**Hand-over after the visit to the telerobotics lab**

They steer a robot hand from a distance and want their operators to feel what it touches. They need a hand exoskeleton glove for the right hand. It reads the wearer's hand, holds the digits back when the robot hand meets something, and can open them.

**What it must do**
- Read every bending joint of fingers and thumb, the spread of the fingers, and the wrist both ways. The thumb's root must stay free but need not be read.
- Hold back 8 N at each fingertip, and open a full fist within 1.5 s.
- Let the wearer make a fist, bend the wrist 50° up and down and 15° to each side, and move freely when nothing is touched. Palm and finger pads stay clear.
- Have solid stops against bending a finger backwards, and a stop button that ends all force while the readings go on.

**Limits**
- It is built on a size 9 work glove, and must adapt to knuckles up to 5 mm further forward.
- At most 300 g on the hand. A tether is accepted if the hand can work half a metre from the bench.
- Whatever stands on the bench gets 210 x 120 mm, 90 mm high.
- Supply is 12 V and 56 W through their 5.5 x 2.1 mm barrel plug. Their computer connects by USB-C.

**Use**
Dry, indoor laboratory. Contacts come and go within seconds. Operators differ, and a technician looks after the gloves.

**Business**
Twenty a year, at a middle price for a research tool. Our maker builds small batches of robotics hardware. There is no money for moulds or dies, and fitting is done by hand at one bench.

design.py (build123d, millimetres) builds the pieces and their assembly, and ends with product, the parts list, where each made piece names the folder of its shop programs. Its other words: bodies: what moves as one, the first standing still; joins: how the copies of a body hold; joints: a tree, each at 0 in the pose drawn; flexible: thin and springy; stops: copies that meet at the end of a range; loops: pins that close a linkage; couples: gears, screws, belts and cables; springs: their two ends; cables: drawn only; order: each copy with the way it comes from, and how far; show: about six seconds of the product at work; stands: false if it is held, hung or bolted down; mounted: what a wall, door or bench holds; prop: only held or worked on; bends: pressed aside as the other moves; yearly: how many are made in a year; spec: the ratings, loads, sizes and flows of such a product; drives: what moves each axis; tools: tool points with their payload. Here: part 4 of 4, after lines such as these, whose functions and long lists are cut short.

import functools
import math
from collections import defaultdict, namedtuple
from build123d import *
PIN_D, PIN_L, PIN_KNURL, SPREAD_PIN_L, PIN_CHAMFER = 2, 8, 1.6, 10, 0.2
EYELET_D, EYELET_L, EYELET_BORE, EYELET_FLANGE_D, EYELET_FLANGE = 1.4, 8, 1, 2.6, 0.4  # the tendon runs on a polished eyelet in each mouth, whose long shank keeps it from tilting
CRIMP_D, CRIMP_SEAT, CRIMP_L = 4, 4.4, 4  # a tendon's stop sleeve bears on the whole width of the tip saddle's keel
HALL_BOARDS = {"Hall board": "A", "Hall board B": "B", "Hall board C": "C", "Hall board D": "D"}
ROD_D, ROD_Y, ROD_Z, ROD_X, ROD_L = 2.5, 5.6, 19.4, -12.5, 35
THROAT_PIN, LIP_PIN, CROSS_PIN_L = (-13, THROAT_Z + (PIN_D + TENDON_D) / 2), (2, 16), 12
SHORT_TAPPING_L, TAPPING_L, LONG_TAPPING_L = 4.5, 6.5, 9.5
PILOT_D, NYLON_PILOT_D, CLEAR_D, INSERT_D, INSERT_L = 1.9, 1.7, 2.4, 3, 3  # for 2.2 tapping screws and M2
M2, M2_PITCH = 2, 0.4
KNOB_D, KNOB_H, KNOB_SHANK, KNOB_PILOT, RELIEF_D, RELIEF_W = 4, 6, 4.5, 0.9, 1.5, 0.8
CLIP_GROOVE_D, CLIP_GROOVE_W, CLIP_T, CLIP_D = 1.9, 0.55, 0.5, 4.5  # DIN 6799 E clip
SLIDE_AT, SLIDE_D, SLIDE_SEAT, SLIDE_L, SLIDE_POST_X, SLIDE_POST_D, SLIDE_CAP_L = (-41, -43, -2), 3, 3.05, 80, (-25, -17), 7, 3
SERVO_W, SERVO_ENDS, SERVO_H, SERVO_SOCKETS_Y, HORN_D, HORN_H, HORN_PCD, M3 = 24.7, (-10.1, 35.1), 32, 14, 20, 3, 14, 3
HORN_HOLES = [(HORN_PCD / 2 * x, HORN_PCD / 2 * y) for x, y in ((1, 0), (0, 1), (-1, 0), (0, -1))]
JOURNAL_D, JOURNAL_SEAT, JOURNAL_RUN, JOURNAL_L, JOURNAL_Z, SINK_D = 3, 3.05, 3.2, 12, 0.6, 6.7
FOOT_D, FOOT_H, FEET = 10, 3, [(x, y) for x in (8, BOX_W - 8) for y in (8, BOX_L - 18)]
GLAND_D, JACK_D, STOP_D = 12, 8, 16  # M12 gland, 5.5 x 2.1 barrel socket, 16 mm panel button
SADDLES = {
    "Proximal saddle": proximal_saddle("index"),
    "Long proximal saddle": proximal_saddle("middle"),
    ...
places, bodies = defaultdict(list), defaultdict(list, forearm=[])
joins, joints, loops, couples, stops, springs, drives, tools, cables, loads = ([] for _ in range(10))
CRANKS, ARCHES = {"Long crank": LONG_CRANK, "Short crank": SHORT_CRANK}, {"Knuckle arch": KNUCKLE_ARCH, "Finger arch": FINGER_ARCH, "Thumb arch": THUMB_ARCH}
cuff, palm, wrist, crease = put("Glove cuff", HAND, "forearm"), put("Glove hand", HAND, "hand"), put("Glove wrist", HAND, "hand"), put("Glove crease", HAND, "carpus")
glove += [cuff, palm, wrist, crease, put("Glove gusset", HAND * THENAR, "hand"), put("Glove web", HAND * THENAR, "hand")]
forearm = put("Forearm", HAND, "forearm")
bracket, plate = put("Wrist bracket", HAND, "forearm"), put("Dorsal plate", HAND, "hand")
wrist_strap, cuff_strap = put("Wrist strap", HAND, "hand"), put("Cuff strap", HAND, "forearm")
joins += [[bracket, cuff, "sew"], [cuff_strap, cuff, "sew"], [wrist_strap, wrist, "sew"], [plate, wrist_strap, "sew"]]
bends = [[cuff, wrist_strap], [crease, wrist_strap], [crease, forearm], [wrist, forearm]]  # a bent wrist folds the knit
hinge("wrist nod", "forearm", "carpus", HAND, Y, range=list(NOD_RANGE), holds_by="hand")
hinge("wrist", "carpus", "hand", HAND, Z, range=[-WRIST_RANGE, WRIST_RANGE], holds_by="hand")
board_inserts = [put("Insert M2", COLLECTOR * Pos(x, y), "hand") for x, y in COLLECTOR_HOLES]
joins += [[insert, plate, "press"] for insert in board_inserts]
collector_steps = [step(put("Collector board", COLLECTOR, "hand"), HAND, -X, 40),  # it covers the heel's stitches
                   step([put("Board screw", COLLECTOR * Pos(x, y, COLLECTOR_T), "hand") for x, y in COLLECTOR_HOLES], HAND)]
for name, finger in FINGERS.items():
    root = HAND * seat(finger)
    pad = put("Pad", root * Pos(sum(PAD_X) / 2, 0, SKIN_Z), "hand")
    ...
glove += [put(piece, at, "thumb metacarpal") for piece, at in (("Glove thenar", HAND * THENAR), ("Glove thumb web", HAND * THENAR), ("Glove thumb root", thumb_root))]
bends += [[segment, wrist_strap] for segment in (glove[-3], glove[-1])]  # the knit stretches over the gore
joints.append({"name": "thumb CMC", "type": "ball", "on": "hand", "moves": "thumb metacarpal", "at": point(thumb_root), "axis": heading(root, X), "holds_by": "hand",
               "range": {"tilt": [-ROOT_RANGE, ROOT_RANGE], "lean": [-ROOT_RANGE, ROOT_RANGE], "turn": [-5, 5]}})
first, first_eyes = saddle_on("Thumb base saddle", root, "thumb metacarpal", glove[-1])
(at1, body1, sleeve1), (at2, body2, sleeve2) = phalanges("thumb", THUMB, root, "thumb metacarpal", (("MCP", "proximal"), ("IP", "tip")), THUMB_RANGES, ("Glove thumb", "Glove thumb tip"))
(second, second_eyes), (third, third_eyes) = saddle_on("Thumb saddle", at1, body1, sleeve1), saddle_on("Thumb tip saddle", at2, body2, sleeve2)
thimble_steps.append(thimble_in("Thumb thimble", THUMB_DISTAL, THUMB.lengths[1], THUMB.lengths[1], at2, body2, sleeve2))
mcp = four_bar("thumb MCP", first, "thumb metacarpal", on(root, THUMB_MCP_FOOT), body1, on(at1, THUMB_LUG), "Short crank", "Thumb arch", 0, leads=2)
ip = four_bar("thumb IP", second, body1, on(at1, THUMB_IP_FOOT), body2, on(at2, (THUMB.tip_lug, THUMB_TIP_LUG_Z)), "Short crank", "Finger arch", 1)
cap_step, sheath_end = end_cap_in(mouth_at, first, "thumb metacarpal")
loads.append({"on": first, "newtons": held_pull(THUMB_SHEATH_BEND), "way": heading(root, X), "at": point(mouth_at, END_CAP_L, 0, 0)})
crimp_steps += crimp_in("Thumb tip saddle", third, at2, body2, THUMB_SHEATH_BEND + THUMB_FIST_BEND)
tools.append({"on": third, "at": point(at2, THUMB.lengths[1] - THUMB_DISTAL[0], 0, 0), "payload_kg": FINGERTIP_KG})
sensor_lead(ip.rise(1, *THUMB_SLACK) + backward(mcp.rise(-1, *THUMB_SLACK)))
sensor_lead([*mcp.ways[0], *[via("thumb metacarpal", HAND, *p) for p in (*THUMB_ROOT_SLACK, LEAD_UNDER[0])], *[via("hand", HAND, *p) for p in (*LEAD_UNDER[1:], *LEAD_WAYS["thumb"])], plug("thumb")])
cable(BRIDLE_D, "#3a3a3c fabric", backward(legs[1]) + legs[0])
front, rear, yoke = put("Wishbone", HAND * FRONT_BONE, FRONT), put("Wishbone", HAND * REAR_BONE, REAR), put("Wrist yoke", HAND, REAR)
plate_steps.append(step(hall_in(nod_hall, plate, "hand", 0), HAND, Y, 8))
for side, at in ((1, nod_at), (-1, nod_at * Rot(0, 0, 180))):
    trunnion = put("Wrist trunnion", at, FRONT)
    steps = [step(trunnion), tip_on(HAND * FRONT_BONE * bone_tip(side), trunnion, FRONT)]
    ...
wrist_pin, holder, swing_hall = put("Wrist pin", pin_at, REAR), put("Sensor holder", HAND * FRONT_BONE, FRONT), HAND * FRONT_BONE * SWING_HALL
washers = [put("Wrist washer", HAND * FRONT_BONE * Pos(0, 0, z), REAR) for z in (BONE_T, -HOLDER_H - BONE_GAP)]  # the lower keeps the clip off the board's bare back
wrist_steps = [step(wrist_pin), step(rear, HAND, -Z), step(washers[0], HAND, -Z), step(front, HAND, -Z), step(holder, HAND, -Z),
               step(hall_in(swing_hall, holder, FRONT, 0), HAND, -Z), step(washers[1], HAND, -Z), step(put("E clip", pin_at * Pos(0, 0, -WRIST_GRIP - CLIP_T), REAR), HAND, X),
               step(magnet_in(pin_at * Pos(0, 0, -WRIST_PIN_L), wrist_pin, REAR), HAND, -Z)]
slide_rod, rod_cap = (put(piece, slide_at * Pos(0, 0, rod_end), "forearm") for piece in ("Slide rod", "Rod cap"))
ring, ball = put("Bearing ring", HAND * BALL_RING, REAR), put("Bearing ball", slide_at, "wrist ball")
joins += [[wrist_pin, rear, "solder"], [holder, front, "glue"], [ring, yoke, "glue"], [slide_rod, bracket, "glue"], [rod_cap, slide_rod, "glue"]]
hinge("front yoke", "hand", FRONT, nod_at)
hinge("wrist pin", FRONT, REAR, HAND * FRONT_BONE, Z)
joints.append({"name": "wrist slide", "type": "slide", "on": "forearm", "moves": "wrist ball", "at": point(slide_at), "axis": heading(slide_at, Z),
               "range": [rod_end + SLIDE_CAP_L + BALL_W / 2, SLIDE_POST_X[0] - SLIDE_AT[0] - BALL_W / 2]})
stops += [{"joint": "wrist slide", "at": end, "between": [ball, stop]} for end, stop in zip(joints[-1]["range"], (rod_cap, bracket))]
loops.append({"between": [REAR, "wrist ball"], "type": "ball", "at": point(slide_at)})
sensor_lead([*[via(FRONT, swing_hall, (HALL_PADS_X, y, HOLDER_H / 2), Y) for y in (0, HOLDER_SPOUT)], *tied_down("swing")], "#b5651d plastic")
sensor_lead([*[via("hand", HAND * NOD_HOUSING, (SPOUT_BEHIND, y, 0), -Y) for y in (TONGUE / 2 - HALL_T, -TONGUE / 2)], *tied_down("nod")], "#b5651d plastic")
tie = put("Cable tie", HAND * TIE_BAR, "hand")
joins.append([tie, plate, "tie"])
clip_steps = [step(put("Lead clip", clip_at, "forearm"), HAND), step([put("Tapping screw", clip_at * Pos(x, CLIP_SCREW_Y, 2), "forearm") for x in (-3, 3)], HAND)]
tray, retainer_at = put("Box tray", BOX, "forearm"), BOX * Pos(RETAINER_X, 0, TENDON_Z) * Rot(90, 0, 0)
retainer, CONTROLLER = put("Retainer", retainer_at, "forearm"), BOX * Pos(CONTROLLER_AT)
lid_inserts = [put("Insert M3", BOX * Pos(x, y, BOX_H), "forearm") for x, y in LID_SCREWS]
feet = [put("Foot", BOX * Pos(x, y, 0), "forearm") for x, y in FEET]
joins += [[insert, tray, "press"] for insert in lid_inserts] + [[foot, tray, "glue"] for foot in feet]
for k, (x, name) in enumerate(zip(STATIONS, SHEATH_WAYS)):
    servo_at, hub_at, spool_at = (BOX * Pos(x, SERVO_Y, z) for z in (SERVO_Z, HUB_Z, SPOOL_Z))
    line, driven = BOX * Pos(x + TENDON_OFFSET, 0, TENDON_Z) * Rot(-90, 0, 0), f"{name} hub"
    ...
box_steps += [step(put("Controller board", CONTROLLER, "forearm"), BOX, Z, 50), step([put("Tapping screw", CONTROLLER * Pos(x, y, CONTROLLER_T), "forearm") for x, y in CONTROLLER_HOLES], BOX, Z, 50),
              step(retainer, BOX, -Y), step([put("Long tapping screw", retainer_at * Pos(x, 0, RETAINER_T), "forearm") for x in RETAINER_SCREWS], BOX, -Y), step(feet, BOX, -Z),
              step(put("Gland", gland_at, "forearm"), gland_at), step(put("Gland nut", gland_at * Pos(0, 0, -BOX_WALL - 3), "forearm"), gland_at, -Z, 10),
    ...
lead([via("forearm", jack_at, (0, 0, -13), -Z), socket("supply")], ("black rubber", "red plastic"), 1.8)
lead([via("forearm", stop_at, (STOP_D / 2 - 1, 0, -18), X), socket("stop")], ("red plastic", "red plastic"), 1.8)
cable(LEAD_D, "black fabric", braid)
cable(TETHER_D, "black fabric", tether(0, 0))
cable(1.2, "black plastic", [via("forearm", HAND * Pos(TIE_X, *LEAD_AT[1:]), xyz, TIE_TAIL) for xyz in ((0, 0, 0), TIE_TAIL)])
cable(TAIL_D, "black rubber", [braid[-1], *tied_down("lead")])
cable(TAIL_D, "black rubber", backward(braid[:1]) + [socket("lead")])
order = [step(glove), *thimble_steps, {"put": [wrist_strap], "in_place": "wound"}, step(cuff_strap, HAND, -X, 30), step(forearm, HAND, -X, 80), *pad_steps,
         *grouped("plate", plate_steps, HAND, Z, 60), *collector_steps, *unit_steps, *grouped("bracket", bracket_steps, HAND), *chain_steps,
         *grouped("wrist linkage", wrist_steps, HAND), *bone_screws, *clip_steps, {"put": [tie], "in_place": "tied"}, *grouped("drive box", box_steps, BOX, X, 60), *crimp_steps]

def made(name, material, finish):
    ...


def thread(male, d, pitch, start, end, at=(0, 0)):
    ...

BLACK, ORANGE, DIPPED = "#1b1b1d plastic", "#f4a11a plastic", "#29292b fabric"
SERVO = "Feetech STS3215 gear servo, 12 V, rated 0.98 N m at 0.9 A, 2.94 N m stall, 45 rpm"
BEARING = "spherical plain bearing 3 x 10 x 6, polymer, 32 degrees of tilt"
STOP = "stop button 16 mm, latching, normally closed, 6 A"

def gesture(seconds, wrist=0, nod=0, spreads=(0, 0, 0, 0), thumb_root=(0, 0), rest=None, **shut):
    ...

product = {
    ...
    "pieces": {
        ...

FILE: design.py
        "Thumb thimble": {"bought": "leather thimble 18 mm, 1 thick, open pad", "material": "leather", "finish": "black fabric", "grams": 0.8},
        "Forearm": {"bought": "the wearer's forearm", "prop": True, "finish": "#b9795a plastic"},
        **{name: spec for piece in (*SADDLES, *CRANKS, "Knuckle block", "Knuckle nose", "Length spacer", "Swivel", "Swivel cap", "Sensor holder") for name, spec in made(piece, "PETG", BLACK).items()},
        **{name: spec for piece in ("Dorsal plate", "Wrist bracket", "Wrist trunnion", "Wrist yoke", "Box tray") for name, spec in made(piece, "PA12", BLACK).items()},
        **{name: spec for piece in (*ARCHES, "Lead clip") for name, spec in made(piece, "PETG", ORANGE).items()},
        **made("Pad", "foam", "black foam"),
        **made("Wire clamp", "stainless steel 304", "stainless steel"),
        **made("Wishbone", "phosphor bronze", "#6e4a22 bronze"),
        **made("Link pin", "stainless steel 303", "stainless steel"),
        **made("Wrist pin", "brass C360", "brass"),
        **made("Ferrule", "aluminium 6061-T6", "aluminium"),
        "Thumb screw": {**made("Thumb screw", "brass C360", "brass")["Thumb screw"], "threads": [thread(True, M2, M2_PITCH, -KNOB_PILOT - RELIEF_W, -KNOB_SHANK)]},
        **made("Spool", "PA12", "white plastic"),
        **made("Spool hub", "PA12", "white plastic"),
        **made("Spring", "spring steel", "steel"),
        **made("Box lid", "aluminium 5052-H32", "black anodised aluminium"),
        **made("Retainer", "aluminium 5052-H32", "black anodised aluminium"),
        **{name: spec for piece in HALL_BOARDS for name, spec in made(piece, "FR4", "#b3a38a plastic").items()},
        **made("Collector board", "FR4", "black plastic"),
        **made("Controller board", "FR4", "green plastic"),
        "Servo case": {"bought": SERVO, "finish": "black plastic", "grams": 52},
        "Servo horn": {"bought": SERVO, "finish": "aluminium", "grams": 3, "threads": [thread(False, M3, 0.5, -HORN_H, -0.2, at) for at in HORN_HOLES]},
        "Spiral spring": {"bought": "spiral spring 0.2 x 3 x 200, 14 to 25 N mm", "material": "stainless spring steel 301", "flexible": True, "grams": 0.9},
        "Bearing ring": {"bought": BEARING, "material": "PA6", "finish": "black plastic", "grams": 0.3},
        "Bearing ball": {"bought": BEARING, "material": "acetal (POM)", "finish": "black plastic", "grams": 0.2},
        "Eyelet": {"bought": f"deep-drawn eyelet {EYELET_D} x {EYELET_L} with a rolled flange, polished", "material": "stainless steel 304", "grams": 0.06},
        "Cable tie": {"bought": "cable tie 2.5 x 100", "material": "PA6", "finish": "black plastic", "grams": 0.1},
        "Rod cap": {"bought": "end cap for a 3 mm rod", "material": "PVC", "finish": "black plastic", "grams": 0.05},
        "Load cell": {"bought": "through-hole load cell 10 x 4, 100 N, safe overload 150%, 350 ohm bridge", "material": "stainless steel 304", "grams": 2},
        "Ring magnet": {"bought": "ring magnet 4 x 2.5 x 1.5, neodymium, diametric", "material": "steel", "finish": "nickel", "grams": 0.09},

        "Crimp sleeve": {"bought": f"crimp stop sleeve {CRIMP_D} x {CRIMP_L} for line to 1 mm", "material": "copper", "grams": 0.44},
        "End cap": {"bought": "end cap 2.5 x 5 for a 1.6 mm sheath", "material": "brass C360", "finish": "nickel", "grams": 0.12},
        "Spread pin": {"bought": f"ISO2338 {PIN_D}x{SPREAD_PIN_L}", "finish": "stainless steel"},
        "Guide rod": {"bought": f"hardened ground shaft {ROD_D} x {ROD_L}", "material": "hardened shaft steel", "finish": "stainless steel"},
        "Cross pin": {"bought": f"ISO2338 {PIN_D}x{CROSS_PIN_L}", "finish": "stainless steel"},
        "Journal pin": {"bought": f"ISO2338 {JOURNAL_D}x{JOURNAL_L}"},
        "Slide rod": {"bought": f"hardened ground shaft {SLIDE_D} x {SLIDE_L}", "material": "hardened shaft steel", "finish": "blackened steel"},
        "Board screw": {"bought": "ISO4762 M2x4", "finish": "blackened steel"},
        "Short tapping screw": {"bought": f"TAPPING 2.2x{SHORT_TAPPING_L}"},
        "Tapping screw": {"bought": f"TAPPING 2.2x{TAPPING_L}"},
        "Long tapping screw": {"bought": f"TAPPING 2.2x{LONG_TAPPING_L}"},
        "Servo screw": {"bought": "TAPPING 2x6"},
        "Horn screw": {"bought": "ISO10642 M3x6"},
        "Block screw": {"bought": "ISO4762 M2x10", "finish": "blackened steel"},
        "Lid screw": {"bought": "ISO7380 M3x6"},
        "Insert M2": {"bought": f"INSERT M2x{INSERT_L}"},
        "Insert M3": {"bought": "INSERT M3x4"},
        "Washer": {"bought": "ISO7089 M2"},
        "Wrist washer": {"bought": "PTFE washer 2.6 x 5 x 0.5", "material": "PTFE", "finish": "white plastic"},
        "E clip": {"bought": f"DIN6799 {CLIP_GROOVE_D}"},
        "Foot": {"bought": f"FOOT {FOOT_D}x{FOOT_H}"},
        "Gland": {"bought": "GLAND M12", "finish": "black plastic"},
        "Gland nut": {"bought": "gland lock nut M12 x 1.5", "material": "PA6", "finish": "black plastic", "threads": [thread(False, GLAND_D, 1.5, 0, 3)]},
        "Supply socket": {"bought": "JACK 5.5x2.1"},
        "Socket nut": {"bought": "panel nut M8 x 1", "material": "steel", "threads": [thread(False, JACK_D, 1, 0, 2)]},
        "Stop button": {"bought": STOP, "finish": "red plastic", "grams": 14, "threads": [thread(True, STOP_D, 1, 0, -10)]},
        "Button nut": {"bought": "panel nut M16 x 1", "material": "PA6", "finish": "black plastic", "threads": [thread(False, STOP_D, 1, 0, 3)]},
    },
    "bodies": dict(bodies),
    "joins": joins,
    "joints": joints,
    "stops": stops,
    "bends": bends,
    "loops": sorted(loops, key=lambda loop: loop["between"]),
    "couples": couples,
    "springs": springs,
    "drives": drives,
    "tools": tools,
    # Rails: 12 V, 56 W from the lab's plug supply, through the socket, a 7 A fuse in clips, and two transistors that block a reversed plug and anything over 13.7 V.
    #   12 V servo rail, 4.5 A at the servos' torque limit: through the stop button, a transistor that a watchdog holds on, and a fast electronic cut-off and a 1.5 A fuse each to the five servo sockets;
    #     a three-core lead to each servo, whose driver and encoder are inside it. With the rail off the servos go slack, and a hand turns them back through their gears.
    #   12 V logic, 0.1 A: ahead of the stop button, to the processor module, which also senses the servo rail.
    #   3.3 V, 0.15 A: from a converter on the logic rail to the five load cells and their amplifiers, and up the braided lead to the collector and the twenty Hall boards.
    # Each load cell has a four-core lead to its amplifier. Each digit, and each axis of the wrist, has a four-core I2C lead to its own channel of the collector.
    "cables": cables,
    "order": order,
    "show": [
        gesture(0.8, nod=-12, spreads=(2, 6, 2, 0), thumb_root=(-6, 0), rest=0.03),
        gesture(0.9, thumb_root=(8, -8), index=0.55, thumb=0.3),
        gesture(0.9, wrist=15, middle=0.6),
        gesture(0.9, wrist=-15, ring=0.6, thumb=0.6),
        gesture(1.1, nod=45, little=0.7),
        gesture(1.4, nod=-40, spreads=(-14, 3, 4, 13), rest=0.8, thumb=0.1),
        gesture(0.9),
    ],
    "stands": False,
    "mounted": [cuff, tray],
    "spec": {"grams": 630, "volts": 12, "watts": 56, "loads": loads},
}
